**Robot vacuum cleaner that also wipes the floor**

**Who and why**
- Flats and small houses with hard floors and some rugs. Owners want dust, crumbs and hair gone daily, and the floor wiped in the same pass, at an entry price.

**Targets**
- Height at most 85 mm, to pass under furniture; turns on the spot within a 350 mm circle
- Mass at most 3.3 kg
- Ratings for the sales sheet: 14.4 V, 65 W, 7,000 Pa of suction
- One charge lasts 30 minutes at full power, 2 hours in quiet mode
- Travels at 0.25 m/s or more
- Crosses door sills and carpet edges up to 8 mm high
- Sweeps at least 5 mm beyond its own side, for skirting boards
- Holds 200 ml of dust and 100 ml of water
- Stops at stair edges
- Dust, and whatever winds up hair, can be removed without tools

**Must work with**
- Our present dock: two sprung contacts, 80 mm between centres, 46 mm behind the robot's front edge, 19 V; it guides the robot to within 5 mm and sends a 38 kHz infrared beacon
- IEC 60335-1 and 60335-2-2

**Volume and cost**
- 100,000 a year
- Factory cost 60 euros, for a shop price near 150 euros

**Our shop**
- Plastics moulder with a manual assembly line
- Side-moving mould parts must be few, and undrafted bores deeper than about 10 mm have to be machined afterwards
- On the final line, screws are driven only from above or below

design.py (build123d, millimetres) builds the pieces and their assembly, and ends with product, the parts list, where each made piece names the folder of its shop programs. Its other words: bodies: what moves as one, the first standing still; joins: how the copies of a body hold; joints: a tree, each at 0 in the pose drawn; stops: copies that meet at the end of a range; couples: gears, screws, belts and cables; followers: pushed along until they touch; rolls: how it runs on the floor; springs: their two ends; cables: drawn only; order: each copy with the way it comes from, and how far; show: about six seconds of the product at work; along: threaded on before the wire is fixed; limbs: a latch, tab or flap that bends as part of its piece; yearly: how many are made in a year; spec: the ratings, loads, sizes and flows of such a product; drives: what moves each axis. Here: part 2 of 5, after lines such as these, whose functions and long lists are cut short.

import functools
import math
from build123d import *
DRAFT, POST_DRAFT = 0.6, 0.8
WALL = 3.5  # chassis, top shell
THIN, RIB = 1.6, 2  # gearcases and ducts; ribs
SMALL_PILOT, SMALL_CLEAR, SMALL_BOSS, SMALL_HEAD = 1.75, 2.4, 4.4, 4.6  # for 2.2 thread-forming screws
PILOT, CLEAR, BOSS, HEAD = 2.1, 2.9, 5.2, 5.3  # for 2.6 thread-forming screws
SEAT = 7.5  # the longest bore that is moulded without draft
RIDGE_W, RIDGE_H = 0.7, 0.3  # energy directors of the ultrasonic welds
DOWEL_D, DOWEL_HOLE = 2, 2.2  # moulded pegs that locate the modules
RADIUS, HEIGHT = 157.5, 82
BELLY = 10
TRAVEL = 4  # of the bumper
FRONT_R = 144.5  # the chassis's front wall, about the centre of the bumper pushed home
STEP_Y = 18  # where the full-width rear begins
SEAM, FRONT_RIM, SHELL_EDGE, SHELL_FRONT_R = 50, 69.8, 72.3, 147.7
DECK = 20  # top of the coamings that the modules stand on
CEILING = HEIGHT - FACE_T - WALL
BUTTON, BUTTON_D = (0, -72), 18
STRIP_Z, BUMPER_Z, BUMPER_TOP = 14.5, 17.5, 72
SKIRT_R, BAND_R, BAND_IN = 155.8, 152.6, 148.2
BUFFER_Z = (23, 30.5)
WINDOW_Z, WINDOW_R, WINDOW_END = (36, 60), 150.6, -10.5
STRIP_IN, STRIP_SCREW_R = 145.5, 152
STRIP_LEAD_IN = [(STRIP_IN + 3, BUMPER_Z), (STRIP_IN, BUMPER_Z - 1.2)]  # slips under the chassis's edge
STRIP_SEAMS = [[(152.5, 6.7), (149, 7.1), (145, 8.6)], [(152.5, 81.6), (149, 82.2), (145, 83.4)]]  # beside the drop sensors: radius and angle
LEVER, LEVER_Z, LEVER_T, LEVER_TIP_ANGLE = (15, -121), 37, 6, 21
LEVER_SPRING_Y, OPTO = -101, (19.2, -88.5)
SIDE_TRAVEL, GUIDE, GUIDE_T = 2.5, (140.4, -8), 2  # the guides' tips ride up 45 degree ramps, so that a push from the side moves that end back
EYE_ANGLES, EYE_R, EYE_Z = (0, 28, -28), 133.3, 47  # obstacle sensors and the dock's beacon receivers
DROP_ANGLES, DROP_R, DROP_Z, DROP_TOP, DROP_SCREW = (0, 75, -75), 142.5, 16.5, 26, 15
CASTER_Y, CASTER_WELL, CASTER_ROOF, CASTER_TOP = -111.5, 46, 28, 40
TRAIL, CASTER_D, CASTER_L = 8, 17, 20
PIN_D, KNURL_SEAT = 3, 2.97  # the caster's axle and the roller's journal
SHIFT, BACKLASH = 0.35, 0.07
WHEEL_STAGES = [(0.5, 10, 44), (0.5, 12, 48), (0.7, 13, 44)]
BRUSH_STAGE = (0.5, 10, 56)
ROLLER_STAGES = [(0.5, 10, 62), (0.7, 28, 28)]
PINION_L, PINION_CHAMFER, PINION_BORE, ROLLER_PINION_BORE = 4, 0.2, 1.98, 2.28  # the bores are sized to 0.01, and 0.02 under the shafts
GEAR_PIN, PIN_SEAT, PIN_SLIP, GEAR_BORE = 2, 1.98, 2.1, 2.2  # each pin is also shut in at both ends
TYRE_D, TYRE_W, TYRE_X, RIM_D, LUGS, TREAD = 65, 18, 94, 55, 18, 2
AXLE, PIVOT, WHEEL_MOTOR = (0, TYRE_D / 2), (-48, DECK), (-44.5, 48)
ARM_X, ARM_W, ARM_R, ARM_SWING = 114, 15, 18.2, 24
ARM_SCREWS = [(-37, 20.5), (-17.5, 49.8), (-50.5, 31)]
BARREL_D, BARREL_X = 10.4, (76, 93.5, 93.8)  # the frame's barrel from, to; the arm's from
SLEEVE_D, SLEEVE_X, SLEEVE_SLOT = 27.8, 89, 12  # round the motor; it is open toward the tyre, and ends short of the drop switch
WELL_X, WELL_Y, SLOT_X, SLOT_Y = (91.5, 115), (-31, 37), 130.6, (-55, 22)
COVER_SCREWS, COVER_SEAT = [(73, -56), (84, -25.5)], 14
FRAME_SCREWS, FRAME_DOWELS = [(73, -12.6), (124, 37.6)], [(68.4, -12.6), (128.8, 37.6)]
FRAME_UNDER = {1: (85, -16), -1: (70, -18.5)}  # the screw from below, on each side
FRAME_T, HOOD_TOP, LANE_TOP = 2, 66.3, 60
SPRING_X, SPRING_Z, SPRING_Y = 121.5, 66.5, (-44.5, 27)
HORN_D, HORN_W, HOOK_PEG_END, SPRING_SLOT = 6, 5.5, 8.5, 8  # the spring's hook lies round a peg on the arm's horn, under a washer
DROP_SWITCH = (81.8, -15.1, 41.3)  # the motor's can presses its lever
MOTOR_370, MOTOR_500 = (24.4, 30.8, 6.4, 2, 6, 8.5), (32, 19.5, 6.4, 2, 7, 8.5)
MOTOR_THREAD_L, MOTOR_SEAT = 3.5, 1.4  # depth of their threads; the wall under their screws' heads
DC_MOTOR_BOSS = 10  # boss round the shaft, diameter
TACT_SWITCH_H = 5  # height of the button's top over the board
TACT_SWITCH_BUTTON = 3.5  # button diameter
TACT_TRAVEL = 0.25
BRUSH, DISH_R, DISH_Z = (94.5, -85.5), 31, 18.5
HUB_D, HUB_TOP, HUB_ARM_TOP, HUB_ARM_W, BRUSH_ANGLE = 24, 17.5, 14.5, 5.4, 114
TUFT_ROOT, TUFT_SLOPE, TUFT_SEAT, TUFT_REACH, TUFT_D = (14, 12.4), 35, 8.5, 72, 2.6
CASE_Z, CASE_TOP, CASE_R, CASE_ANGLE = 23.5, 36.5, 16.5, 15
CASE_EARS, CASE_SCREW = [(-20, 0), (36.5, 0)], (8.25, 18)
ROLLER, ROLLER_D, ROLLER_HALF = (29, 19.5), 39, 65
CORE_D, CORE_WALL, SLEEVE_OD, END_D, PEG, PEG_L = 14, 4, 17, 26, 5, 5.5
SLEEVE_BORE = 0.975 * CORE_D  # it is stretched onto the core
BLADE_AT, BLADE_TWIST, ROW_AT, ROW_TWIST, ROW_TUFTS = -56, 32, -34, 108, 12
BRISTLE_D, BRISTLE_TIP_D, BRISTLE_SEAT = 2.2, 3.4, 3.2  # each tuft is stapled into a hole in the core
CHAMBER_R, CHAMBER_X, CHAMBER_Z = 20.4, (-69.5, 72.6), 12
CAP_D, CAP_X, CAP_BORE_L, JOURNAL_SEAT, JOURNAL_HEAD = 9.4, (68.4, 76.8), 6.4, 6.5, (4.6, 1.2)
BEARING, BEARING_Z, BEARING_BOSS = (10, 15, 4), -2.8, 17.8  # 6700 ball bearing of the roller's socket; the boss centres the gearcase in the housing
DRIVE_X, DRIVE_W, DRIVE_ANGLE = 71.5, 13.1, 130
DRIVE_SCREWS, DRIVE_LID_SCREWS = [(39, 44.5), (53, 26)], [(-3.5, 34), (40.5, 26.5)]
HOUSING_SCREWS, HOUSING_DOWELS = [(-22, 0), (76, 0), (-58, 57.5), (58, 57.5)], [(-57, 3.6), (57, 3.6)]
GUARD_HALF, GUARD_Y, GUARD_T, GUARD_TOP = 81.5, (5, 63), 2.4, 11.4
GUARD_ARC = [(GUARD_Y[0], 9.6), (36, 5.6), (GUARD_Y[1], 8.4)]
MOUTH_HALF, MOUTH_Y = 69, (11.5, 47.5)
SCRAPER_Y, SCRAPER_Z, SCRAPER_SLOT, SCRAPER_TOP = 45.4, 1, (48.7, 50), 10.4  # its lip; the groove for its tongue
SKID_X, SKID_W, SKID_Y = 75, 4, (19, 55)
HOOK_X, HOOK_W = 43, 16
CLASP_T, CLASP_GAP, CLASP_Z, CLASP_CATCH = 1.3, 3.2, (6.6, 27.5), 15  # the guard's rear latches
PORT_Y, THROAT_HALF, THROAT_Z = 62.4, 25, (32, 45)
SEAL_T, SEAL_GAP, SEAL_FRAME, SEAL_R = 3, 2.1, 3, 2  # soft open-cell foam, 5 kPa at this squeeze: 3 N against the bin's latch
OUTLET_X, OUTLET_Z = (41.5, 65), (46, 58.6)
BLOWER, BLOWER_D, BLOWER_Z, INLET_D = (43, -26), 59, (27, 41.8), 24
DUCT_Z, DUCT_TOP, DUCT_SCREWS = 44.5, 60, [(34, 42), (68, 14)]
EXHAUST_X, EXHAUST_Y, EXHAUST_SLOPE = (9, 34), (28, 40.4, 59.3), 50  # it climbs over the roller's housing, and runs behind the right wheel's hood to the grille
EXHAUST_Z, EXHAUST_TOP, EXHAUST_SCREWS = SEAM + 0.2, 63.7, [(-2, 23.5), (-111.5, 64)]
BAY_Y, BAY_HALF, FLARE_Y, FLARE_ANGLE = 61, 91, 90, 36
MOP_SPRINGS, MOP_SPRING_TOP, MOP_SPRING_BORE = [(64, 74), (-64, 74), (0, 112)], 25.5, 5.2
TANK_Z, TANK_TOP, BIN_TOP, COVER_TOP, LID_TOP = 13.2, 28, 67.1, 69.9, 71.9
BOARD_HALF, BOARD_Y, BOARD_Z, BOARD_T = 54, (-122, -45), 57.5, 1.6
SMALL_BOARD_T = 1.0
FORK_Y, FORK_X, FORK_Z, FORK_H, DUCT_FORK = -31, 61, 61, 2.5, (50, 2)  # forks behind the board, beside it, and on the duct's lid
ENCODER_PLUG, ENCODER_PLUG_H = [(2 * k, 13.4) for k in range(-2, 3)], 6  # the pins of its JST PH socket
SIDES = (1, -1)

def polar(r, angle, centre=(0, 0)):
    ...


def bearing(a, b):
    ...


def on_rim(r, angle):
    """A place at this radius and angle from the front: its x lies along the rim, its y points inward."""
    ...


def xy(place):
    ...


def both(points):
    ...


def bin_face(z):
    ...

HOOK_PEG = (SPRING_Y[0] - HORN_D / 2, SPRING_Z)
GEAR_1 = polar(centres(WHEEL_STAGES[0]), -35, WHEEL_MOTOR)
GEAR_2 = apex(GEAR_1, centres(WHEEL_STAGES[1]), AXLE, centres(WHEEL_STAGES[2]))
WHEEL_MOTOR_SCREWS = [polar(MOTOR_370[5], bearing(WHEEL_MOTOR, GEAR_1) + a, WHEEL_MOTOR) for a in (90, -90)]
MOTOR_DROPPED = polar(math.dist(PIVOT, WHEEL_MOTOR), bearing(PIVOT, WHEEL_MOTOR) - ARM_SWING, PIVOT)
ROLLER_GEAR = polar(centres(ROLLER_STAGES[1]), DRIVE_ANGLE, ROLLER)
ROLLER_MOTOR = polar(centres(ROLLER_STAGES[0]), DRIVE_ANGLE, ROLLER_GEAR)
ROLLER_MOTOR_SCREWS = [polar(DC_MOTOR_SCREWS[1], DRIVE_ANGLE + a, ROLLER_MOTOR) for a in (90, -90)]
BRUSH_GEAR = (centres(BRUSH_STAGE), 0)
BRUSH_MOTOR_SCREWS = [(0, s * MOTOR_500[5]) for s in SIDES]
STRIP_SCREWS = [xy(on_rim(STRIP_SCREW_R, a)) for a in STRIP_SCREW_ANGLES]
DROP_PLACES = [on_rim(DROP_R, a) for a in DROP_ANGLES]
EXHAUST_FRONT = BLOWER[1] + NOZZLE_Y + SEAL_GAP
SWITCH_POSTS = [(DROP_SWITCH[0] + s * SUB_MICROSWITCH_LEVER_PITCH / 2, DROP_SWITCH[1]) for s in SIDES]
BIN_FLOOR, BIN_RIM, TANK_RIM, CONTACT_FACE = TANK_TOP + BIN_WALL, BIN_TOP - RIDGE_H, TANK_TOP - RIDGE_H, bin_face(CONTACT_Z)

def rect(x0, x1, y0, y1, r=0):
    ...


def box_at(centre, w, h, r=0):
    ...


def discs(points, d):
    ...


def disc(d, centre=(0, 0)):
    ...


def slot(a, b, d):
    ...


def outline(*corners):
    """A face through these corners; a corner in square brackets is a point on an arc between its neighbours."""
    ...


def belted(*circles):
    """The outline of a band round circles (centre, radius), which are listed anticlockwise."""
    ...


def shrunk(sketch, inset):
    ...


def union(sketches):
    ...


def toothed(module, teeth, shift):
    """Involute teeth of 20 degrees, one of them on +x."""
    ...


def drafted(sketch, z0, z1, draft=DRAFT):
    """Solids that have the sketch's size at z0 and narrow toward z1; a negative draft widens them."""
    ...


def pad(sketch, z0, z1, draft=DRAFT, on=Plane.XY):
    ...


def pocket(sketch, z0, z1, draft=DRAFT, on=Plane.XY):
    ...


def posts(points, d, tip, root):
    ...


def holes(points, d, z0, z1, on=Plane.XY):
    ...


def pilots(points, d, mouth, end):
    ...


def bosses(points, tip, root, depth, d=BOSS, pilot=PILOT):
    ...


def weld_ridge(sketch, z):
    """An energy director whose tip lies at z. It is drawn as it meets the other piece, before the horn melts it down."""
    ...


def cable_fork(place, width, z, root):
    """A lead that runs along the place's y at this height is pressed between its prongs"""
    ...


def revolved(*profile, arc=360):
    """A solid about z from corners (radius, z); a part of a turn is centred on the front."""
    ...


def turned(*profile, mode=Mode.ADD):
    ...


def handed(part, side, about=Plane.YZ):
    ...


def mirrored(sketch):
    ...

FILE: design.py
def make_button():
    """Its stem is pressed on the switch's plunger, and the light guide's chamfer finds it; its skirt meets the board just after the switch has closed."""
    r, top, board = BUTTON_D / 2, HEIGHT - CEILING - 0.2, BOARD_Z + BOARD_T - CEILING
    stem, skirt, grip = board + TACT_SWITCH_H, board + 2 * TACT_TRAVEL, TACT_SWITCH_BUTTON / 2 - 0.02
    with BuildPart() as button:
        turned((0, top - 0.4), [r / 2, top - 0.3], (r - 1, top), (r - 0.48, top), (r - 0.08, top - 0.4), (r, -1.6), (r + 2, -1.6), (r + 2, -2.8), (r, -2.8), (r - 0.1, skirt), (r - 1.4, skirt),
               (r - 1.6, top - 1.8), (2.9, top - 2), (2.75, stem - 1), (grip + 0.2, stem - 1), (grip, stem - 0.8), (grip, stem), (1.3, stem), (1.2, top - 2), (0, top - 2))
    return button.part


# Bumper


def front_half(y=STEP_Y - TRAVEL):
    return drafted(rect(-170, 170, -170, y), 0, HEIGHT, 0)[0]


def make_bumper():
    (low, high), gx, gy = WINDOW_Z, GUIDE[0], GUIDE[1] + 0.1
    hook_r = FRONT_R - WALL + (FRONT_RIM - BELLY) * math.tan(math.radians(DRAFT)) - 0.05
    with BuildPart() as bumper:
        turned((SKIRT_R - 3.3, BUMPER_Z), (SKIRT_R, BUMPER_Z), (SKIRT_R - 0.15, 31.5), (BAND_R, 35.3), (BAND_R - 0.3, BUMPER_TOP - 1.5), [BAND_R - 0.75, BUMPER_TOP - 0.45], (BAND_R - 1.8, BUMPER_TOP),
               (134, BUMPER_TOP), (134, FRONT_RIM + 0.1), (BAND_IN, FRONT_RIM + 0.1), (BAND_IN + 0.3, 34), (SKIRT_R - 3.45, 30))
        # Flange that rides on the chassis's wall, with two hooks behind it
        hooks = mirrored(rect(22, 34, -150, -120))
        pocket(disc(2 * hook_r, (0, TRAVEL)) - (hooks - disc(2 * hook_r - 4, (0, TRAVEL))), FRONT_RIM, HEIGHT, 0)
        pad(hooks & disc(2 * hook_r, (0, TRAVEL)) - disc(2 * hook_r - 4, (0, TRAVEL)), FRONT_RIM + 0.1, FRONT_RIM - 4)
        # Side guides; the flange is wider before them, and gives way to the top shell's bosses behind them
        pad(mirrored(outline((gx + 0.7, gy), (BAND_IN + 1, gy), (BAND_IN + 1, gy + GUIDE_T), (gx, gy + GUIDE_T), (gx, gy + 0.7))), FRONT_RIM + 0.2, SEAM + 3)
        pad(mirrored(rect(gx - SIDE_TRAVEL, BAND_IN, gy - 10, gy + GUIDE_T)), FRONT_RIM + 0.1, BUMPER_TOP, 0)
        pocket(mirrored(rect(gx - 5, gx + SIDE_TRAVEL + 1.2, gy + 6, STEP_Y)), FRONT_RIM, HEIGHT, 0)
        posts(STRIP_SCREWS, SMALL_BOSS, BUMPER_Z, 32)
        pad(discs(STRIP_SCREWS, SMALL_BOSS + 0.3) & disc(2 * BAND_R), 32, 35, 0)
        pilots(STRIP_SCREWS, SMALL_PILOT, BUMPER_Z, 29)
        add(drafted(rect(-170, 170, -170, STEP_Y - TRAVEL), BUMPER_Z, HEIGHT), mode=Mode.INTERSECT)
        # Recess for the window, and the sensors' apertures behind it
        add(revolved((WINDOW_R, low), (WINDOW_R + 3, low - 0.8), (WINDOW_R + 3, high + 0.8), (WINDOW_R, high)) & front_half(WINDOW_END), mode=Mode.SUBTRACT)
        for angle in EYE_ANGLES:
            x, y = xy(on_rim(BAND_IN + 1, angle))
            pocket(box_at((x, EYE_Z + 3), 22, 9, 2), 10 - y, -10 - y, 1, Plane.XZ)
    return bumper.part


def make_bumper_window():
    low, high = WINDOW_Z
    with BuildPart() as window:
        turned((WINDOW_R, low + 0.1), (BAND_R, low - 0.25), (BAND_R - 0.2, high + 0.2), (WINDOW_R, high - 0.1))
        add(front_half(WINDOW_END - 0.2), mode=Mode.INTERSECT)
    return window.part


def make_buffer_strip():
    low, high = BUFFER_Z
    seat = [SKIRT_R - 0.15 * (z - BUMPER_Z) / 14 for z in BUFFER_Z]
    with BuildPart() as strip:
        turned((seat[0], low), (RADIUS, low), (RADIUS - 0.1, high - 0.7), (RADIUS - 0.7, high), (seat[1], high))
        add(front_half(STEP_Y - TRAVEL - 1), mode=Mode.INTERSECT)
    return strip.part


def make_bumper_strip():
    with BuildPart() as strip:
        turned((STRIP_IN, STRIP_Z), (SKIRT_R - 0.4, STRIP_Z), (SKIRT_R, STRIP_Z + 0.4), (SKIRT_R, BUMPER_Z), *STRIP_LEAD_IN)
        add(front_half(STEP_Y - TRAVEL - 0.5), mode=Mode.INTERSECT)
        # Notches at the drop sensors, scoops at the brushes
        pocket(on_rim(DROP_R, 0) * rect(-15, 15, -9, 5, 5), 0, DECK, 0)
        pocket(mirrored(DROP_PLACES[1] * rect(-18, 16, -8, 5, 4)), 0, DECK, 0)
        seams = [[xy(on_rim(r, a)) for r, a in seam] for seam in STRIP_SEAMS]
        pocket(mirrored(union([slot(a, b, 1.2) for seam in seams for a, b in zip(seam, seam[1:])])), STRIP_Z, STRIP_Z + 0.8, 0)
        pocket(discs(both([BRUSH]), 46), 0, DECK, 0)
        add([Pos(x, y) * revolved((0, STRIP_Z - 1), (0, STRIP_Z + 1), (26, STRIP_Z + 1), (33, STRIP_Z - 1)) for x, y in both([BRUSH])], mode=Mode.SUBTRACT)
        holes(STRIP_SCREWS, SMALL_HEAD, STRIP_Z, STRIP_Z + 1.6)
        holes(STRIP_SCREWS, SMALL_CLEAR, STRIP_Z, BUMPER_Z)
    return strip.part


LEVER_TIP = xy(Pos(-LEVER[0], -LEVER[1]) * on_rim(BAND_IN + 0.22 - 2.5, LEVER_TIP_ANGLE))


def make_bumper_lever(side):
    """The tip bears on the bumper; the tail takes the spring and carries the flag"""
    tail, spring = OPTO[1] - LEVER[1], LEVER_SPRING_Y - LEVER[1]
    with BuildPart() as lever:
        plan = disc(8.4) + slot((0, 0), LEVER_TIP, 3) + disc(5, LEVER_TIP) + rect(-1.2, 1.2, 0, tail) + rect(-1.2, 1.2, spring - 3, spring + 3) + rect(-1.2, 6, tail - 0.6, tail + 0.6)
        pad(plan, LEVER_T / 2, LEVER_T)
        pad(plan, LEVER_T / 2, 0)
        pad(rect(2, 5.4, tail - 0.55, tail + 0.55), LEVER_T - 0.5, 15.5)  # it leaves the beam after 1.4 mm of travel
        pad(disc(3.4, (spring, LEVER_T / 2)), -1, -3.2, 5, Plane.YZ)  # peg in the spring
        holes([(0, 0)], 4.8, 0, LEVER_T)
    return handed(lever.part, side)


# Caster


def make_caster_cup():
    axle, top, hood = CASTER_D / 2, CASTER_ROOF - 1.5, CASTER_D + 1
    room = box_at((0, TRAIL), CASTER_L + 1, CASTER_D + 1.4, 5.5)
    with BuildPart() as cup:
        loft([Pos(0, TRAIL - 0.5, 5.5) * disc(26.4), Pos(0, 0, 16) * disc(42)])
        pad(disc(42), 16, top, -2 * DRAFT)
        loft([Pos(0, TRAIL - 1.2, 7.5) * disc(24.6), Pos(0, 0, 16.6) * disc(38.4)], mode=Mode.SUBTRACT)
        pocket(disc(38.4), 16.6, top, -2 * DRAFT)
        inner = drafted(box_at((0, TRAIL), CASTER_L + 4.6, CASTER_D + 5, 7.3) + rect(-18, 18, TRAIL - 2.7, TRAIL + 2.7) + rect(-8, 8, TRAIL, 21) + disc(7.6), 6, hood + 1.6)[0]
        add(inner & (Solid.make_loft([(Pos(0, TRAIL - 0.8, 6.5) * disc(25.4)).wire(), (Pos(0, 0, 16.3) * disc(40.4)).wire()]) + drafted(disc(40.4), 16.3, top, 0)[0]))
        posts([(0, 0)], 7.2, CASTER_ROOF - 0.2, hood + 1)
        pocket(room, 5, hood)
        pocket(mirrored(rect(CASTER_L / 2, CASTER_AXLE_L / 2 + 1, TRAIL - 1.2, TRAIL + 1.2)), 5, 6.3, 0)  # notches at the axle's ends
        holes([(0, 0)], 3.95, CASTER_ROOF, hood + 1.6)
        holes([(TRAIL, axle)], KNURL_SEAT, -25, 25, Plane.YZ)
    return cup.part


def make_caster_roller():
    r, half, bore = CASTER_D / 2, CASTER_L / 2, PIN_D / 2 + 0.1
    with BuildPart() as roller:
        turned((bore + 0.1, -half), (5.4, -half), [r, 0], (5.4, half), (bore + 0.1, half), (bore, 0))
        for s in SIDES:
            turned((3, s * half), (4.5, s * half), (4.4, s * 1), (3.1, s * 1), mode=Mode.SUBTRACT)
    return roller.part


def pin_profile(length, d):
    return [(0, 0), (0.4 * d, 0), (d / 2, 0.1 * d), (d / 2, length - 0.1 * d), (0.4 * d, length), (0, length)]


def make_pin(length, d=GEAR_PIN):
    with BuildPart() as pin:
        turned(*pin_profile(length, d))
    return pin.part


CASTER_AXLE_L = 28


def make_caster_axle():
    return make_pin(CASTER_AXLE_L, PIN_D)


STEM_Z, STEM_TOP = CASTER_D + 2.6, CASTER_TOP + 2.5
STEM_PROFILE = [(0, STEM_Z), (1.7, STEM_Z), (2, STEM_Z + 0.3), (2, STEM_TOP - 0.3), (1.7, STEM_TOP), (0, STEM_TOP)]
CLIP_Z, CLIP_D, CLIP_GROOVE = CASTER_TOP + 0.1, 3.2, 0.65  # for a DIN 6799 clip


def make_caster_stem():
    with BuildPart() as stem:
        turned(*STEM_PROFILE)
        pocket(disc(5) - disc(CLIP_D), CLIP_Z, CLIP_Z + CLIP_GROOVE, 0)
    return stem.part


# Wheel modules. The arm's pieces are drawn in (y, z), with their own z pointing outward from the case's inner face

ARM_LID = ARM_W - THIN
PLANES = [(2.4, 5.2), (5.6, 8.6), (9, 13)]  # of the three stages


def arm_plan(inset=0):
    return belted((PIVOT, 6 - inset), (AXLE, ARM_R - inset), (WHEEL_MOTOR, 14.5 - inset))


PIVOT_SEAT, PIVOT_SEAT_L = 3.98, 18.8


def arm_case_blank(side):
    cup = ARM_LID - 2
    with BuildPart() as case:
        horn = disc(HORN_D, HOOK_PEG) + outline((HOOK_PEG[0] - 5, 59), (SPRING_Y[0], 59), (SPRING_Y[0], SPRING_Z), (HOOK_PEG[0] - HORN_D / 2, SPRING_Z))
        stop = rect(-7, -3, 51, LANE_TOP)
        pad(arm_plan(), 0, ARM_LID)
        pad(horn + stop, 0, HORN_W)
        bosses([HOOK_PEG], HOOK_PEG_END, HORN_W - 0.5, 7, SMALL_BOSS, SMALL_PILOT)
        pocket(arm_plan(THIN), ARM_LID, THIN)
        pad(disc(SLEEVE_D, WHEEL_MOTOR), 0, SLEEVE_X - ARM_X)
        pocket(Pos(*WHEEL_MOTOR) * Rot(0, 0, bearing(WHEEL_MOTOR, AXLE)) * rect(5, SLEEVE_D / 2 + 1, -SLEEVE_SLOT / 2, SLEEVE_SLOT / 2), 0, SLEEVE_X - ARM_X, -DRAFT)
        pad(discs([GEAR_1, GEAR_2], 4.6), 0, -1, 0)
        pocket(disc(MOTOR_370[0] + 0.2, WHEEL_MOTOR), 0, SLEEVE_X - ARM_X, -DRAFT)
        pad(disc(BARREL_D, PIVOT), 0, BARREL_X[2] - ARM_X)
        # Seats of the axle's bush, the gears' pins and the screws
        posts([AXLE], 11.4, 8.6, 1)
        posts([GEAR_1], 4.6, PLANES[0][0] - 0.2, 1)
        posts([GEAR_2], 4.2, PLANES[1][0] - 0.2, 1)
        bosses(ARM_SCREWS, cup, 1, 8, SMALL_BOSS, SMALL_PILOT)
        holes([AXLE], 7.91, 0.6, 9)
        holes([AXLE], 5, 0, 1)
        holes([GEAR_1, GEAR_2], PIN_SEAT, 0, 6)
        pocket(disc(PIVOT_SEAT - 0.4, PIVOT), BARREL_X[2] - ARM_X, -2.4)
        holes([WHEEL_MOTOR], MOTOR_370[2] + 0.1, 0, THIN)
        holes(WHEEL_MOTOR_SCREWS, 2.8, 0, THIN)
        holes(WHEEL_MOTOR_SCREWS, HEAD, MOTOR_SEAT, THIN)
    return handed(case.part, side, Plane.XY)


def make_arm_case(side):
    mouth = BARREL_X[2] - ARM_X
    with BuildPart() as case:
        add(arm_case_blank(side))
        holes([PIVOT], PIVOT_SEAT, side * mouth, side * (mouth + PIVOT_SEAT_L))
    return case.part


def make_arm_lid(side):
    cup = ARM_LID - 2
    with BuildPart() as lid:
        pad(arm_plan(0.15), ARM_LID, ARM_W)
        pad((arm_plan(THIN + 0.15) - arm_plan(THIN + 1.15)) - disc(2 * ARM_R + 1, AXLE), ARM_LID, ARM_LID - 1, 0)  # locating lip
        pad(discs(ARM_SCREWS, SMALL_HEAD + 2.4), ARM_W, cup)
        posts([GEAR_1], 4.4, PLANES[1][1] + 0.4, ARM_LID + 0.5)
        pad(discs([GEAR_2, AXLE], 6), ARM_LID, PLANES[2][1] + 0.2, 0)
        holes(ARM_SCREWS, SMALL_HEAD, cup + 1.4, ARM_W)
        holes(ARM_SCREWS, SMALL_CLEAR, cup, ARM_W)
        holes([GEAR_1, GEAR_2], PIN_SLIP, 8, 14.1)
        holes([AXLE], 4.2, 12, ARM_W)
    return handed(lid.part, side, Plane.XY)


def make_pinion(bore):
    with BuildPart() as pinion:
        pad(toothed(*BRUSH_STAGE[:2], SHIFT), 0, PINION_L, 0)
        holes([(0, 0)], bore, 0, PINION_L)
        pocket(disc(bore + 2 * PINION_CHAMFER), 0, PINION_CHAMFER, 45)
    return pinion.part


def cluster(stage, wheel_z, next_stage, pinion_z, shift=SHIFT):
    """The wheel of one stage and the pinion of the next, in one piece."""
    with BuildPart() as gear:
        pad(toothed(stage[0], stage[2], -SHIFT), *wheel_z, 0)
        pad(toothed(*next_stage[:2], shift), *pinion_z, 0)
        holes([(0, 0)], GEAR_BORE, min(*wheel_z, *pinion_z), max(*wheel_z, *pinion_z))
    return gear.part


def make_first_gear():
    return cluster(WHEEL_STAGES[0], PLANES[0], WHEEL_STAGES[1], (PLANES[0][1], PLANES[1][1] + 0.2))


def make_second_gear():
    return cluster(WHEEL_STAGES[1], PLANES[1], WHEEL_STAGES[2], (PLANES[1][1], PLANES[2][1]))


def make_axle_gear():
    module, _, teeth = WHEEL_STAGES[2]
    low, high = PLANES[2]
    with BuildPart() as gear:
        pad(toothed(module, teeth, -SHIFT), low, high, 0)
        pad(disc(7.5), low, low - 0.2, 0)
        pocket(disc(25) - disc(9), high, high - 1.8)
        holes([(0, 0)], 3.95, low - 1, high)
    return gear.part


AXLE_Z = (-14, -0.6, ARM_W - 0.2)  # inner end, shoulder, outer end
AXLE_D, GEAR_SEAT_D = 3.96, 4.04  # the two ground journals, and the knurled seat of the gear between them
GEAR_SEAT = [(AXLE_D / 2, PLANES[2][0]), *[(GEAR_SEAT_D / 2, z) for z in PLANES[2]], (AXLE_D / 2, PLANES[2][1])]
AXLE_PROFILE = [(0, AXLE_Z[0]), (1.5, AXLE_Z[0]), (1.75, AXLE_Z[0] + 0.4), (1.75, AXLE_Z[1]), (AXLE_D / 2, AXLE_Z[1] + 0.4), *GEAR_SEAT, (AXLE_D / 2, AXLE_Z[2] - 0.3), (1.7, AXLE_Z[2]), (0, AXLE_Z[2])]
PIVOT_PIN_L = 36
PIVOT_PIN_PROFILE = [(0, -1.4), (3.1, -1.4), (3.4, -1.1), (3.4, 0), (2, 0), (2, PIVOT_PIN_L - 0.4), (1.6, PIVOT_PIN_L), (0, PIVOT_PIN_L)]


def make_axle():
    with BuildPart() as axle:
        turned(*AXLE_PROFILE)
    return axle.part


def make_pivot_pin():
    with BuildPart() as pin:
        turned(*PIVOT_PIN_PROFILE)
    return pin.part


RIM_KEYS = [polar(RIM_D / 2 - 0.3, a) for a in range(0, 360, 60)]
BEAD_R, BEAD_H = 1.2, 0.7  # round the middle of the rim: it keeps the tyre from walking off sideways


def tyre_seat(d):
    """The rim with its keys, drafted both ways from the bead."""
    with BuildPart() as seat:
        for end in (0, TYRE_W):
            pad(disc(d) + discs(RIM_KEYS, 2.4), TYRE_W / 2, end)
        with Locations((0, 0, TYRE_W / 2)):
            Torus(d / 2 + BEAD_H - BEAD_R, BEAD_R)
    return seat.part


def make_wheel_hub():
    rim, boss_end, seat = RIM_D / 2, ARM_X + AXLE_Z[1] - TYRE_X, ARM_X + AXLE_Z[0] - TYRE_X
    with BuildPart() as hub:
        add(tyre_seat(RIM_D))
        pocket(disc(RIM_D - 7), TYRE_W, 3.4, POST_DRAFT)
        pad(union([Rot(0, 0, a) * rect(-rim + 1.5, rim - 1.5, -RIB / 2, RIB / 2) for a in (0, 60, 120)]), TYRE_W - 3, 2, -POST_DRAFT)
        posts([(0, 0)], 8, boss_end, 2)
        turned((0, 3.4), (1.6, 3.4), (1.725, seat), (1.725, seat + SEAT), (1.8, boss_end - 0.4), (2.2, boss_end), (0, boss_end), mode=Mode.SUBTRACT)
        pocket(disc(44) - disc(41), 0, 0.5, 0)
        pocket(disc(16) - disc(13), 0, 0.5, 0)
    return hub.part


def make_tyre():
    """Two rows of blocks, half a pitch apart."""
    r, pitch = TYRE_D / 2, 360 / LUGS
    with BuildPart() as tyre:
        for row, (z0, z1) in enumerate(((0, TYRE_W / 2), (TYRE_W / 2, TYRE_W))):
            corners = []
            for k in range(LUGS):
                a = pitch * (k + row / 2)
                corners += [polar(r - TREAD, a - 0.31 * pitch), polar(r, a - 0.27 * pitch), list(polar(r, a)), polar(r, a + 0.27 * pitch), polar(r - TREAD, a + 0.31 * pitch), list(polar(r - TREAD, a + pitch / 2))]
            pad(outline(*corners), z0, z1, 0)
        add(tyre_seat(0.99 * RIM_D), mode=Mode.SUBTRACT)  # stretched onto the rim
    return tyre.part


HOOD_X, HOOD_FRONT = (WELL_X[0], WELL_X[1] - 1.5), MOTOR_DROPPED[0] + SLEEVE_D / 2 - 0.2


def hood_block():
    hood = drafted(rect(HOOD_X[0] - 2.6, HOOD_X[1] + 2.6, HOOD_FRONT, WELL_Y[1] + 3), DECK, HOOD_TOP + THIN)[0]
    return hood + drafted(rect(HOOD_X[1], SLOT_X + 2.2, HOOD_FRONT, SPRING_Y[1] + 6.8), DECK, LANE_TOP + 2.6)[0]

def make_wheel_frame(side):
    """A hood over wheel and arm, open toward the motor; a beam carries the pivot's barrel."""
    (x0, x1), front = HOOD_X, HOOD_FRONT
    top, (sx, sy, sz), under = DECK + FRAME_T, DROP_SWITCH, FRAME_UNDER[side]
    with BuildPart() as frame:
        add(hood_block())
        ears = [slot(screw, polar(6, angle, screw), 6) + slot(screw, dowel, 5) for screw, dowel, angle in zip(FRAME_SCREWS, FRAME_DOWELS, (0, -90))]
        plate = [rect(76, x0 - 0.5, PIVOT[0], -9.5, 2), slot(COVER_SCREWS[0], (80, PIVOT[0]), 6.4), slot(under, (82, under[1] + 0.5), 7), *ears]
        pad(union(plate) - rect(70, 80.5, PIVOT[0] + 6.5, -23), DECK, top)
        beam = rect(x0 - 2.6, x0 - 0.6, PIVOT[0], front + 1) + rect(80.6, 82.4, PIVOT[0], sy) + rect(81, x0 - 1, PIVOT[0] - 1, PIVOT[0] + 1) + rect(81, x0 - 1, front - 1.6, front + 0.4)
        pad(beam, top - 0.5, MOTOR_DROPPED[1] - SLEEVE_D / 2 - 0.6)
        pad(rect(77.5, x0 - 1, -11.6, -9.8) + rect(x0 - 4.5, x0 - 0.6, front - 1, -9.8) + rect(SWITCH_POSTS[0][0], x0 - 1, sy - 1.8, sy + 1.8), top - 0.5, DECK + 11)  # gussets
        pocket(rect(x0, x1, front - 5, WELL_Y[1]), DECK, HOOD_TOP)
        pocket(rect(x1 - 5, SLOT_X, front - 5, SPRING_Y[1] + 3.8), DECK, LANE_TOP)
        pad(disc(BARREL_D, PIVOT), BARREL_X[0], BARREL_X[1], 0, Plane.YZ)
        holes([PIVOT], 4.2, BARREL_X[0], BARREL_X[1], Plane.YZ)
        holes([PIVOT], 7.2, BARREL_X[0] - 8, BARREL_X[0], Plane.YZ)
        # The spring sinks into a slot as the wheel drops. Post for its hook, and the drop switch's posts
        pocket(rect(SPRING_X - SPRING_SLOT / 2, SPRING_X + SPRING_SLOT / 2, front - 5, SPRING_Y[1] - 0.5), LANE_TOP, LANE_TOP + 3, -DRAFT)
        pad(rect(SPRING_X - 2, SPRING_X + 2, SPRING_Y[1] - 0.05, SPRING_Y[1] + 2.6), LANE_TOP + 1, SPRING_Z + 3.4)
        pad(rect(x1 + 1, SPRING_X, SPRING_Y[1] + 0.6, SPRING_Y[1] + 2.2), LANE_TOP + 1, SPRING_Z - 1.5)
        posts(SWITCH_POSTS, 3.4, sz, DECK + 1)
        pad(rect(sx - 3, sx + 3, sy - 0.6, sy + 0.6), sz, DECK + 1, -DRAFT)
        holes(SWITCH_POSTS, 1.3, sz, sz - 5.5)
        # Screws
        posts([under], BOSS, DECK + 8.5, DECK + 1)
        holes([under], PILOT, DECK, DECK + 7)
        posts(COVER_SCREWS, SMALL_BOSS + 0.6, COVER_SEAT, DECK + 1)
        holes(COVER_SCREWS, SMALL_PILOT, COVER_SEAT, DECK + 0.8)
        holes(FRAME_SCREWS, CLEAR, DECK, top)
        holes(FRAME_DOWELS, DOWEL_HOLE, DECK, top)
    return handed(frame.part, side)


ENCODER_Z = -MOTOR_370[1] - 0.6
ENCODER_D, ENCODER_BORE, TAB_HOLE = 23, 7, 2.2
TAB_PITCH = 0.66  # of the can's diameter


def make_encoder_board():
    with BuildPart() as board:
        pad(disc(ENCODER_D) + rect(-7, 7, 0, ENCODER_PLUG[0][1] + 2.6, 1) - disc(ENCODER_BORE), 0, SMALL_BOARD_T, 0)
        holes(both([(MOTOR_370[0] * TAB_PITCH / 2, 0)]), TAB_HOLE, 0, SMALL_BOARD_T)
    return board.part


def make_spring(outer, wire, length):
    with BuildPart() as spring:
        pad(disc(outer) - disc(outer - 2 * wire), 0, length, 0)
    return spring.part


# Outside diameter, wire, fitted length
WHEEL_SPRING = (6.5, 0.7, SPRING_Y[1] - SPRING_Y[0])
LEVER_SPRING = (4.6, 0.35, LEVER[0] - 1.2 - 1.05)
LATCH_SPRING = (5, 0.45, BIN_TOP - THIN - BIN_FLOOR)
MOP_SPRING = (4.5, 0.35, MOP_SPRING_TOP - TANK_Z)


# Side brushes

BRUSH_PLANES = [(26.2, 30), (31, 34)]
SHAFT_D, SQUARE, SQUARE_Z = 7.8, 5, (14, HUB_TOP + 0.3)


def case_plan(inset=0):
    return disc(2 * (CASE_R - inset)) + disc(2 * (CASE_R - inset), BRUSH_GEAR)


def case_ears():
    return union([slot((x, y), (8 + (x - 8) * 0.7, y * 0.7), 5.6) for x, y in [*CASE_EARS, CASE_SCREW]])


def make_brush_case():
    with BuildPart() as case:
        pad(case_plan(), CASE_TOP, CASE_Z)
        pad(case_ears(), CASE_TOP, CASE_TOP - THIN)
        pad(slot(CASE_SCREW, (CASE_SCREW[0], 14), SMALL_BOSS), CASE_TOP, CASE_TOP - 9)
        pocket(case_plan(1.5), CASE_TOP, CASE_Z + 1.5)
        pad(disc(11.4), CASE_Z + 1, DISH_Z + 0.3)
        pad(discs([(0, 0), BRUSH_GEAR], 5) + disc(11), CASE_Z + 1, BRUSH_PLANES[0][0] - 0.2, 0)
        holes([(0, 0)], SHAFT_D + 0.2, DISH_Z, CASE_TOP)
        pad(disc(5, BRUSH_GEAR), CASE_Z, CASE_Z - 0.7, 0)
        holes([BRUSH_GEAR], PIN_SEAT, CASE_Z + 0.2, CASE_TOP)
        holes(CASE_EARS, SMALL_CLEAR, CASE_TOP - 2, CASE_TOP)
        holes([CASE_SCREW], SMALL_PILOT, CASE_TOP, CASE_TOP - 7.5)
    return case.part


def make_brush_lid():
    with BuildPart() as lid:
        pad(case_plan() + case_ears(), CASE_TOP, CASE_TOP + THIN)
        pad(case_plan(1.7) - case_plan(2.7), CASE_TOP, CASE_TOP - 1, 0)
        pad(disc(4.6, BRUSH_GEAR), CASE_TOP, BRUSH_PLANES[1][1] + 0.2)
        holes([BRUSH_GEAR], PIN_SLIP, CASE_Z, CASE_Z + 12.3)
        holes([(0, 0)], MOTOR_500[2] + 0.1, CASE_TOP, CASE_TOP + THIN)
        holes(BRUSH_MOTOR_SCREWS, 2.8, CASE_TOP, CASE_TOP + THIN)
        holes(BRUSH_MOTOR_SCREWS, HEAD, CASE_TOP, CASE_TOP + THIN - MOTOR_SEAT)
        holes([*CASE_EARS, CASE_SCREW], SMALL_CLEAR, CASE_TOP, CASE_TOP + THIN)
    return lid.part


def make_brush_gear():
    return cluster(BRUSH_STAGE, BRUSH_PLANES[1], BRUSH_STAGE, (BRUSH_PLANES[0][0], BRUSH_PLANES[1][0]))


def make_brush_shaft():
    # Its square carries the hub's torque; the hub's screw forms its own thread, whose grip locks it
    module, _, teeth = BRUSH_STAGE
    low, high = BRUSH_PLANES[0]
    with BuildPart() as shaft:
        pad(toothed(module, teeth, -SHIFT), low, high, 0)
        pad(disc(SHAFT_D), low, SQUARE_Z[1], 0.5)
        pad(box_at((0, 0), SQUARE, SQUARE, 0.5), SQUARE_Z[1], SQUARE_Z[0])
        pocket(disc(23) - disc(9), high, high - 1.6)
        pocket(disc(4), high, SQUARE_Z[0] + 8)
        holes([(0, 0)], SMALL_PILOT, SQUARE_Z[0], SQUARE_Z[0] + 6.5)
    return shaft.part


TUFT_MOUTH = polar(TUFT_SEAT, -TUFT_SLOPE, TUFT_ROOT)


def tuft_plane(k):
    """At the tuft's root, with z along it."""
    return Plane(Rot(0, 0, 120 * k) * Pos(TUFT_ROOT[0], 0, TUFT_ROOT[1]) * Rot(0, 90 + TUFT_SLOPE, 0))


def hub_arm_blocks():
    return [Rot(0, 0, 120 * k) * drafted(rect(6, TUFT_REACH, -HUB_ARM_W / 2, HUB_ARM_W / 2), HUB_ARM_TOP, -12, 2)[0] for k in range(3)]


def brush_hub_blank():
    r, top, sole = HUB_D / 2, HUB_ARM_TOP, BELLY + 0.8
    upper, lower = polar(HUB_ARM_W / 2 / math.cos(math.radians(TUFT_SLOPE)), 90, TUFT_MOUTH), polar(HUB_ARM_W / 2, -90 - TUFT_SLOPE, TUFT_MOUTH)
    up_to = lambda z, corner: polar((z - corner[1]) / math.sin(math.radians(TUFT_SLOPE)), 180 - TUFT_SLOPE, corner)
    arm = Solid.extrude(Plane.XZ.offset(-5) * outline((5, top + 1), (5, sole), up_to(sole, lower), lower, TUFT_MOUTH, upper, up_to(top + 1, upper)).face(), (0, -10, 0))
    with BuildPart() as hub:
        turned((0, BELLY), (3.5, BELLY), [8.8, 11.4], (r, top), (r - 0.1, HUB_TOP), (0, HUB_TOP))
        add([block & Rot(0, 0, 120 * k) * arm for k, block in enumerate(hub_arm_blocks())])
        turned((r - 1.9, HUB_TOP), (r - 2, top), (4.8, 13), (4.7, HUB_TOP), mode=Mode.SUBTRACT)
        pocket(box_at((0, 0), SQUARE + 0.15, SQUARE + 0.15, 0.5), HUB_TOP, SQUARE_Z[0])
        holes([(0, 0)], SMALL_HEAD, BELLY, BELLY + 2.4)
        holes([(0, 0)], SMALL_CLEAR, BELLY, SQUARE_Z[0])
    return hub.part


def make_brush_hub():
    with BuildPart() as hub:
        add(brush_hub_blank())
        for k in range(3):
            holes([(0, 0)], TUFT_D, 0, TUFT_SEAT + 0.5, tuft_plane(k))  # the tufts' room
    return hub.part


def make_tuft():
    (r0, z0), slope, lying, steps = TUFT_MOUTH, math.tan(math.radians(TUFT_SLOPE)), 1.05, 8
    bend = 3 * (z0 - lying) / slope  # from the hub to where it meets the floor
    sections = []
    for k in range(steps + 1):
        run, fan = (TUFT_REACH - r0) * k / steps, k / steps
        rest = max(1 - run / bend, 0)
        place = Plane((r0 + run, 0, lying + (z0 - lying) * rest**3), x_dir=(0, 1, 0), z_dir=(1, 0, -slope * rest**2))
        sections.append(place * (Sketch([Face(Wire(Edge.make_ellipse(TUFT_D / 2 + 0.8 * fan, TUFT_D / 2 - 0.55 * fan)))]) if k else disc(TUFT_D)))
    with BuildPart() as tuft:
        loft(sections)
        extrude(sections[0], -TUFT_SEAT)
    return tuft.part


FELT = (SHAFT_D + 0.2, 15, 1)


def make_felt_washer():
    with BuildPart() as washer:
        pad(disc(FELT[1]) - disc(FELT[0]), 0, FELT[2], 0)
    return washer.part


# Roller. Its pieces are drawn along z, with their x pointing to the floor.


def twisted(sketch, twist):
    """Two mirrored helices that meet in a V."""
    halves = [Solid.extrude_linear_with_rotation(face, (0, 0, 0), (0, 0, ROLLER_HALF), twist) for face in sketch.faces()]
    return halves + [half.mirror(Plane.XY) for half in halves]


def bristle_places():
    """Three rows, each a V of two helices. A place lies at the bottom of a tuft's hole, with its z outward."""
    pitch = ROLLER_HALF / (ROW_TUFTS + 0.5)
    return [Pos(0, 0, k * pitch) * Rot(0, 0, ROW_AT + row + ROW_TWIST * abs(k) * pitch / ROLLER_HALF) * Pos(CORE_D / 2 - BRISTLE_SEAT, 0) * Rot(0, 90, 0)
            for row in (0, 120, 240) for k in range(-ROW_TUFTS, ROW_TUFTS + 1)]


def bristle_holes():
    drill = Solid.make_cylinder(BRISTLE_D / 2, BRISTLE_SEAT + 2) + Solid.make_cone(BRISTLE_D / 2, 0, 0.3 * BRISTLE_D, Plane((0, 0, 0), z_dir=(0, 0, -1)))
    add([place * drill for place in bristle_places()], mode=Mode.SUBTRACT)


def make_roller_core():
    with BuildPart() as core:
        pad(disc(CORE_D) - disc(CORE_D - 2 * CORE_WALL), -ROLLER_HALF, ROLLER_HALF, 0)
        bristle_holes()
    return core.part


def make_blade_sleeve():
    tip = ROLLER_D / 2 - 0.7
    with BuildPart() as sleeve:
        pad(disc(SLEEVE_OD), -ROLLER_HALF, ROLLER_HALF, 0)
        add(twisted(union([Rot(0, 0, BLADE_AT + a) * outline((7.6, -1), (tip, -0.6), (tip, 0.6), (7.6, 1)) for a in (0, 120, 240)]), BLADE_TWIST))
        holes([(0, 0)], SLEEVE_BORE, -ROLLER_HALF, ROLLER_HALF)
        bristle_holes()  # the tufts stand through it, and pin it to the core
    return sleeve.part


def make_bristle():
    root, wedged = CORE_D / 2 - BRISTLE_SEAT, BRISTLE_D / 2 + 0.02
    free, tip = SLEEVE_OD / 2 - root, ROLLER_D / 2 - 0.1 - root
    with BuildPart() as tuft:
        turned((0, 0), (wedged, 0), (wedged, free), (BRISTLE_TIP_D / 2, tip), (0, tip))
    return tuft.part


def roller_end():
    """A disc against hair, on a spigot that enters the core."""
    bore = CORE_D / 2 - CORE_WALL
    turned((0, 3), (END_D / 2 - 0.3, 3), (END_D / 2, 2.7), (END_D / 2, 0), (bore - 0.03, 0), (bore - 0.11, -8.5), (bore - 0.5, -9), (0, -9))


def make_drive_end():
    with BuildPart() as end:
        roller_end()
        pad(box_at((0, 0), PEG, PEG, 0.6), 3, 3 + PEG_L - 0.5)
        pad(box_at((0, 0), PEG - 0.12, PEG - 0.12, 0.55), 3 + PEG_L - 0.5, 3 + PEG_L, 35)  # lead-in
        pocket(disc(2.8), -9, 5)
    return end.part


def make_idle_end():
    with BuildPart() as end:
        roller_end()
        holes([(0, 0)], KNURL_SEAT, 3, 3 - JOURNAL_SEAT)
        pocket(disc(2.4), -9, 3 - JOURNAL_SEAT)
    return end.part


JOURNAL_L = CAP_X[0] + CAP_BORE_L + 0.3 - (ROLLER_HALF + 3 - JOURNAL_SEAT)  # under its head, which keeps the cap on
JOURNAL_PROFILE = [*pin_profile(JOURNAL_L, PIN_D)[:3], (PIN_D / 2, JOURNAL_L), (JOURNAL_HEAD[0] / 2, JOURNAL_L), (JOURNAL_HEAD[0] / 2, JOURNAL_L + JOURNAL_HEAD[1] - 0.3),
                   (JOURNAL_HEAD[0] / 2 - 0.3, JOURNAL_L + JOURNAL_HEAD[1]), (0, JOURNAL_L + JOURNAL_HEAD[1])]


def make_roller_journal():
    with BuildPart() as journal:
        turned(*JOURNAL_PROFILE)
    return journal.part


def make_roller_cap():
    r, length, room = CAP_D / 2, CAP_X[1] - CAP_X[0], JOURNAL_HEAD[0] / 2 + 0.3
    with BuildPart() as cap:
        turned((PIN_D / 2 + 0.5, 0), (r + 0.04, 0), (r - 0.04, length), (room, length), (room, CAP_BORE_L), (PIN_D / 2 + 0.1, CAP_BORE_L), (PIN_D / 2 + 0.16, 0.3))
    return cap.part


def arch(r, bottom, draft=1):
    """The roller's chamber in (y, z): round above, with drafted skirts."""
    (y, z), lean, start = ROLLER, (ROLLER[1] - bottom) * math.tan(math.radians(draft)), math.degrees(math.asin((DECK - ROLLER[1]) / r))
    return outline((y - r - lean, bottom), (y + r + lean, bottom), polar(r, start, ROLLER), [y, z + r], polar(r, 180 - start, ROLLER))


def throat(grow=0, y1=PORT_Y):
    """The suction throat from the chamber to the bin; it widens toward the rear."""
    y0, lean, top = ROLLER[0], (y1 - ROLLER[0]) * 0.015, ROLLER[1] + CHAMBER_R - 0.6
    top_at_end = top + (THROAT_Z[1] - top) * (y1 - y0) / (PORT_Y - y0)
    ends = [(y0, THROAT_HALF - 0.5, THROAT_Z[0] + 0.5, top), (y1, THROAT_HALF - 0.5 + lean, THROAT_Z[0] + 0.5 - lean, top_at_end)]
    return Solid.make_loft([Wire.make_polygon([(-x - grow * 1.15, y, lo - grow), (x + grow * 1.15, y, lo - grow), (x + grow, y, hi + grow), (-x - grow, y, hi + grow)]) for y, x, lo, hi in ends], ruled=True)


def make_roller_housing():
    (x0, x1), y, outer, sill = CHAMBER_X, ROLLER[0], CHAMBER_R + THIN, THROAT_Z[0] - SEAL_FRAME
    with BuildPart() as housing:
        for r, bottom, start, end in ((outer, CHAMBER_Z, -DRIVE_X, x1 + 2.2), (CAP_D / 2 + 1.8, BELLY + WALL + 0.2, x1, 83.2)):  # the chamber, and the hood of the cap's slot
            plan = rect(start - 1, end, 0, 60)
            add(Solid.extrude(Plane.YZ.offset(start) * arch(r, bottom, -1).face(), (end - start + 1, 0, 0)) & (drafted(plan, DECK, HEIGHT)[0] + drafted(plan, DECK, 0)[0]))
        web = outline((40, DECK), (y + outer - 0.02, DECK), (y + outer + 0.15, THROAT_Z[0] - 1.7), (40, THROAT_Z[0]))  # under the throat
        add(Solid.extrude(Plane.YZ.offset(-30) * web.face(), (60, 0, 0)) & drafted(rect(-THROAT_HALF - 2.4, THROAT_HALF + 2.4, 0, 60), DECK, HEIGHT)[0])
        add(throat(RIB, PORT_Y - 1))
        pad(rect(-THROAT_HALF - 5, THROAT_HALF + 5, PORT_Y - 1.8, bin_face(sill) - SEAL_GAP), sill, THROAT_Z[1] + SEAL_FRAME)  # flange for the seal
        # Ears, lugs for the gearcase, bosses for the ducts
        pad(union([slot((hx, hy), (min(hx, 70), 8.5 if hy < y else 50), 6) for hx, hy in HOUSING_SCREWS] + [slot((hx, hy), (hx, 8.5), 5) for hx, hy in HOUSING_DOWELS]), DECK, DECK + 2)
        for ly, lz in DRIVE_SCREWS:
            pad(rect(-DRIVE_X - 1, -DRIVE_X + 7.5, ly - 2.6 - 5 * (ly > 50), ly + 2.2), DECK if ly > 50 else 32, lz + 2.2)
        bosses(DUCT_SCREWS, DUCT_Z, 30, 7, SMALL_BOSS, SMALL_PILOT)
        bosses(EXHAUST_SCREWS[:1], EXHAUST_Z, 30, 7, SMALL_BOSS, SMALL_PILOT)
        pocket(rect(-90, -DRIVE_X, 0, 70), 0, HEIGHT, 0)  # the gearcase's seat
        add(Solid.extrude(Plane.YZ.offset(x0 - 1) * arch(CHAMBER_R, CHAMBER_Z - 1).face(), (x1 - x0 + 2, 0, 0)) & drafted(rect(x0, x1 + 0.3, 0, 60), CHAMBER_Z - 1, 45)[0], mode=Mode.SUBTRACT)
        add(Solid.extrude(Plane.YZ.offset(x1 - 1) * arch(CAP_D / 2 + 0.1, CHAMBER_Z - 1).face(), (12, 0, 0)) & drafted(rect(0, 81.5, 0, 60), CHAMBER_Z - 1, 45)[0], mode=Mode.SUBTRACT)
        pocket(arch(BEARING_BOSS / 2 + 0.1, CHAMBER_Z - 1), -DRIVE_X - 1, x0 + 1, 0, Plane.YZ)
        add(throat(0, PORT_Y + 1), mode=Mode.SUBTRACT)
        holes(HOUSING_SCREWS, CLEAR, DECK, DECK + 2)
        holes(HOUSING_DOWELS, DOWEL_HOLE, DECK, DECK + 2)
        holes(DRIVE_SCREWS, SMALL_PILOT, -DRIVE_X - 1, -DRIVE_X + 6.3, Plane.YZ)
    return housing.part


# The roller's gearcase is drawn in (y, z), with its own z along x from its inner face

DRIVE_PLANES = [(-8.5, -12), (BEARING_Z - 0.3, -7.9)]


def drive_plan(inset=0):
    return belted((ROLLER, 12 - inset), (ROLLER_GEAR, 17.7 - inset), (ROLLER_MOTOR, 12.6 - inset), (ROLLER_GEAR, 17.7 - inset))


def drive_lugs():
    return union([slot(point, centre, SMALL_BOSS + 0.4) for point, centre in zip(DRIVE_LID_SCREWS, (ROLLER_GEAR, ROLLER))])


def make_roller_gearcase():
    with BuildPart() as case:
        pad(drive_plan() + drive_lugs(), 0, -DRIVE_W)
        pad(union([slot(p, ROLLER_GEAR if p[0] < 50 else (36, 23), 6) for p in DRIVE_SCREWS]), 0, -THIN)
        pocket(drive_plan(1.2), -DRIVE_W, -1.8)
        pad(disc(5, ROLLER_GEAR), -1, DRIVE_PLANES[1][0] + 0.2, 0)
        # The bearing is pressed in from inside, between eight crush ribs, against a lip that keeps hair off its seal.
        pad(disc(BEARING_BOSS, ROLLER), BEARING_Z, DRIVE_X + CHAMBER_X[0], 0)
        crush_ribs = discs([polar(BEARING[1] / 2 + 0.56, 45 * k, ROLLER) for k in range(8)], 1.2)
        pocket(disc(BEARING[1] + 0.16, ROLLER) - crush_ribs, BEARING_Z, BEARING_Z + BEARING[2], 0)
        pocket(disc(BEARING[1] + 0.6, ROLLER), BEARING_Z, BEARING_Z + 0.5, 45)
        holes([ROLLER], BEARING[1] - 1.8, BEARING_Z, 3)
        holes([ROLLER_GEAR], PIN_SEAT, 0, -4)
        holes([ROLLER_MOTOR], DC_MOTOR_BOSS + 0.1, 0, -2)
        holes(ROLLER_MOTOR_SCREWS, 2.8, 0, -2)
        holes(DRIVE_SCREWS, SMALL_CLEAR, 0, -2)
        pilots(DRIVE_LID_SCREWS, SMALL_PILOT, -DRIVE_W, -2)
    return case.part


def make_roller_gear_lid():
    with BuildPart() as lid:
        pad(drive_plan(0.15) + drive_lugs(), -DRIVE_W, -DRIVE_W - THIN)
        pad(disc(5, ROLLER_GEAR), -DRIVE_W, DRIVE_PLANES[0][1] - 0.2, 0)
        pad(drive_plan(1.4) - drive_plan(2.4), -DRIVE_W, -DRIVE_W + 0.8, 0)
        pad(discs([ROLLER, ROLLER_GEAR], 6.6), -DRIVE_W - 1, -DRIVE_W - 4)
        holes([ROLLER], 4.2, -DRIVE_W, -DRIVE_W - 2.4)
        holes([ROLLER_GEAR], PIN_SLIP, -11, -DRIVE_W - 3)
        holes(DRIVE_LID_SCREWS, SMALL_CLEAR, -DRIVE_W, -DRIVE_W - 2)
    return lid.part


def make_roller_gear():
    with BuildPart() as gear:
        add(cluster(ROLLER_STAGES[0], DRIVE_PLANES[0], ROLLER_STAGES[1], (DRIVE_PLANES[0][0], DRIVE_PLANES[1][0]), 0))
        pocket(disc(14.4) - disc(5.6), DRIVE_PLANES[1][0], DRIVE_PLANES[0][1] + 2.4, POST_DRAFT)
    return gear.part


def make_roller_socket():
    """The output gear; its hub takes the roller's square peg."""
    module, _, teeth = ROLLER_STAGES[1]
    (inner, outer), bore, face = DRIVE_PLANES[1], BEARING[0] / 2, 1.8
    bottom = DRIVE_X - ROLLER_HALF - 3 - PEG_L - 0.3  # stops the peg before the roller's disc can touch the guard
    with BuildPart() as gear:
        pad(toothed(module, teeth, 0), inner, outer, 0)
        turned((0, inner), (bore + 0.7, inner), (bore + 0.7, BEARING_Z), (bore + 0.03, BEARING_Z), (bore + 0.03, face - 0.4), (bore - 0.3, face), (0, face))
        pad(disc(5.8), outer, -DRIVE_W + 0.2)
        pad(disc(4), -DRIVE_W + 0.2, -DRIVE_W - 2.2, 0)
        pocket(disc(14.6) - disc(8), outer, outer + 2.6)
        pocket(box_at((0, 0), PEG + 0.25, PEG + 0.25, 0.6), face, bottom)
        pocket(disc(2.6), bottom, -DRIVE_W + 1)
    return gear.part


def under_guard(lift):
    """All that lies under the guard's arched face, raised by lift."""
    (y0, z0), (y1, z1), (y2, z2) = [(y, z + lift) for y, z in GUARD_ARC]
    return Solid.extrude(Plane.YZ.offset(-100) * outline((y0 - 5, z0), (y0, z0), [y1, z1], (y2, z2), (y2 + 5, z2), (y2 + 5, -9), (y0 - 5, -9)).face(), (200, 0, 0))


# Two hooks at the front; at the rear two U-shaped latches, whose tabs stand below the guard and are pushed forward 2.6 mm, with 3 N, to let go
BARB, CLASP_Y = 1, BAY_Y - 0.3
CLASP_SLOT = (CLASP_Y - CLASP_T - CLASP_GAP, CLASP_Y - CLASP_T)
CLASP_BARBS = [(s * HOOK_X + n * THIN, s * HOOK_X + n * (HOOK_W / 2 - 1)) for s in SIDES for n in SIDES]


def guard_block():
    latches = mirrored(rect(HOOK_X - HOOK_W / 2 - 2.5, HOOK_X + HOOK_W / 2 + 2.5, CLASP_SLOT[0], GUARD_Y[1] + 1))
    return drafted(rect(-GUARD_HALF, GUARD_HALF, *GUARD_Y) - latches, GUARD_TOP, 4)[0]


def clasp_slots():
    """The room inside each latch."""
    return drafted(mirrored(rect(HOOK_X - HOOK_W / 2 - 0.5, HOOK_X + HOOK_W / 2 + 0.5, *CLASP_SLOT)), GUARD_TOP, CLASP_Z[1] - CLASP_T)


def guard_clasps():
    """, but for their tabs."""
    (low, top), (y0, y1), barb = CLASP_Z, CLASP_SLOT, CLASP_CATCH + 0.1
    plan = lambda front, rear, w=HOOK_W: mirrored(rect(HOOK_X - w / 2, HOOK_X + w / 2, front, rear))
    nose = outline((y1 + 0.3, GUARD_TOP), (CLASP_Y, GUARD_TOP), (CLASP_Y + 0.05, barb), (CLASP_Y + BARB, barb), (CLASP_Y + BARB, barb + 0.8), (y1 + 0.3, barb + 5.5))
    with BuildPart() as clasps:
        pad(plan(y0 - CLASP_T, CLASP_Y), GUARD_TOP, top)
        add(clasp_slots(), mode=Mode.SUBTRACT)
        pad(plan(y0 - CLASP_T, y0), GUARD_TOP, 8.4)
        pad(plan(y1, CLASP_Y) + plan(y1, GUARD_Y[1], THIN), GUARD_TOP, low)
        for x0, x1 in CLASP_BARBS:
            pad(nose, x0, x1, 0, Plane.YZ)
    return clasps.part


def make_roller_guard():
    y0, (m0, m1), hook_top = GUARD_Y[0], MOUTH_Y, DECK + 3.2
    with BuildPart() as guard:
        add(guard_block())
        add(drafted(rect(-GUARD_HALF + THIN, GUARD_HALF - THIN, y0 + 2, BAY_Y - 2), GUARD_TOP, 4)[0] - under_guard(GUARD_T), mode=Mode.SUBTRACT)
        room = Solid.extrude(Plane.YZ.offset(-90) * (drive_plan(-0.25) & rect(0, 60, 0, CHAMBER_Z)).face(), (20, 0, 0))  # for the gearcase
        add(room & drafted(rect(-95, -DRIVE_X + 0.25, 0, 60), 6, DECK, -DRAFT)[0], mode=Mode.SUBTRACT)
        # Rim under the housing, the cap's saddle and the rib that locks it
        pad(rect(CHAMBER_X[0] - 1.5, CHAMBER_X[1] + 2, ROLLER[0] - CHAMBER_R - 2, SCRAPER_SLOT[1] + 1.5), CHAMBER_Z, 5, -DRAFT)
        pocket(disc(BEARING_BOSS + 0.4, ROLLER), CHAMBER_X[0] - 2, CHAMBER_X[0] + 1, 0, Plane.YZ)
        pad(rect(CHAMBER_X[1] + 0.6, CAP_X[1] + 1, ROLLER[0] - 1, ROLLER[0] + 1), ROLLER[1] - CAP_D / 2 - 0.1, 5, -DRAFT)
        pad(rect(CAP_X[1] + 0.25, CAP_X[1] + 1.8, ROLLER[0] - 3.5, ROLLER[0] + 3.5), ROLLER[1] + 1, 5, -DRAFT)
        add(drafted(rect(CHAMBER_X[0], CHAMBER_X[1] + 0.3, ROLLER[0] - CHAMBER_R, m1 + 0.1), CHAMBER_Z, 4)[0] - under_guard(GUARD_T), mode=Mode.SUBTRACT)
        pocket(rect(-MOUTH_HALF, MOUTH_HALF, m0, m1), CHAMBER_Z, 4)
        pocket(outline((m1 - 0.5, CHAMBER_Z - 2), (m1 + 1, CHAMBER_Z), (m1 - 0.5, CHAMBER_Z)), -MOUTH_HALF, MOUTH_HALF, 0, Plane.YZ)  # clear of the tufts
        pocket(rect(-MOUTH_HALF + 1, MOUTH_HALF - 1, *SCRAPER_SLOT), SCRAPER_TOP, 4, -DRAFT)
        hook = outline((y0 + 0.1, BELLY), (y0, GUARD_TOP), (y0 - 0.1, DECK + 0.1), (y0 - BARB, DECK + 0.1), (y0 - BARB, DECK + 1.1), (y0 + 0.1, hook_top), (y0 + 0.95, hook_top), (y0 + 1.15, BELLY))
        for s in SIDES:
            add(Solid.extrude(Plane.YZ.offset(s * HOOK_X - 10) * hook.face(), (20, 0, 0)) & drafted(box_at((s * HOOK_X, y0), HOOK_W, 10), BELLY, 25)[0])
        add(under_guard(0), mode=Mode.SUBTRACT)
        add(guard_clasps())
        add([s & under_guard(0.4) for s in drafted(mirrored(box_at((SKID_X, sum(SKID_Y) / 2), SKID_W + 0.2, SKID_Y[1] - SKID_Y[0] + 0.2)), 4, BELLY, 0)], mode=Mode.SUBTRACT)
    return guard.part


def make_skid():
    with BuildPart() as skid:
        pad(rect(-SKID_W / 2, SKID_W / 2, *SKID_Y), 3, BELLY, 0)
        add(under_guard(0.4) - under_guard(-0.5), mode=Mode.INTERSECT)
    return skid.part


SCRAPER_FRONT, SCRAPER_BACK, SCRAPER_HALF = *SCRAPER_SLOT, MOUTH_HALF - 1.2
SCRAPER_SECTION = [(SCRAPER_BACK, SCRAPER_TOP), (SCRAPER_FRONT, SCRAPER_TOP), (SCRAPER_FRONT, 5.6), (SCRAPER_Y - 0.4, SCRAPER_Z + 0.6), (SCRAPER_Y + 0.2, SCRAPER_Z), (SCRAPER_BACK, 4.9)]


def make_scraper():
    with BuildPart() as scraper:
        pad(outline(*SCRAPER_SECTION), -SCRAPER_HALF, SCRAPER_HALF, 0, Plane.YZ)
    return scraper.part


# Air path


def duct_plan(inset=0):
    (x0, x1), r = OUTLET_X, INLET_D / 2 + 5
    right, left = x0 - THIN + inset, x1 + THIN - inset
    return outline((right, PORT_Y + inset), (right, 40), (EXHAUST_X[1] + 1 + inset, -6), polar(r - inset, 160, BLOWER), list(polar(r - inset, 270, BLOWER)), polar(r - inset, 355, BLOWER), (left, 40), (left, PORT_Y + inset))


def make_duct():
    (x0, x1), rim = OUTLET_X, DUCT_TOP - RIDGE_H
    with BuildPart() as duct:
        pad(duct_plan(), DUCT_Z, rim)
        pad(rect(x0 - 5, x1 + 5, PORT_Y - 1.8, bin_face(DUCT_Z) - SEAL_GAP), DUCT_Z, rim)
        pad(slot(*DUCT_SCREWS, 6), DUCT_Z, DUCT_Z + THIN)
        pocket(duct_plan(THIN + 0.2), DUCT_Z + THIN, rim, -DRAFT)
        weld_ridge((duct_plan(0.5) - duct_plan(0.5 + RIDGE_W)) & rect(0, 90, -60, PORT_Y - 0.3), DUCT_TOP)
        holes([BLOWER], INLET_D, DUCT_Z, DUCT_Z + THIN)
        holes(DUCT_SCREWS, SMALL_CLEAR, DUCT_Z, DUCT_Z + THIN)
    return duct.part


def make_duct_lid():
    x0, x1 = OUTLET_X
    with BuildPart() as lid:
        pad(duct_plan(), DUCT_TOP, DUCT_TOP + THIN)
        pad(rect(x0 - 5, x1 + 5, PORT_Y - 1.8, PORT_Y - 0.1), DUCT_TOP, DUCT_TOP + THIN)
        pad((duct_plan(THIN + 0.2) - duct_plan(THIN + 1.3)) & rect(0, 90, -60, PORT_Y - 3), DUCT_TOP, DUCT_TOP - 1.2, 0)  # locating tongue
        cable_fork(Pos(*DUCT_FORK), 3.4, DUCT_TOP + THIN + 1, DUCT_TOP + 1)
    return lid.part


def exhaust_plan(inset=0):
    (x0, x1), (front, narrow, rear) = EXHAUST_X, EXHAUST_Y
    plan = outline((x0, EXHAUST_FRONT), (x1, EXHAUST_FRONT), (x1, rear - 15), (x1 - 15, rear), (-116, rear), (-134, 89), (-160, 89), (-160, narrow), (-86, narrow), (-72, front), (0, front), (x0, front - x0))
    return shrunk(plan, inset) if inset else plan
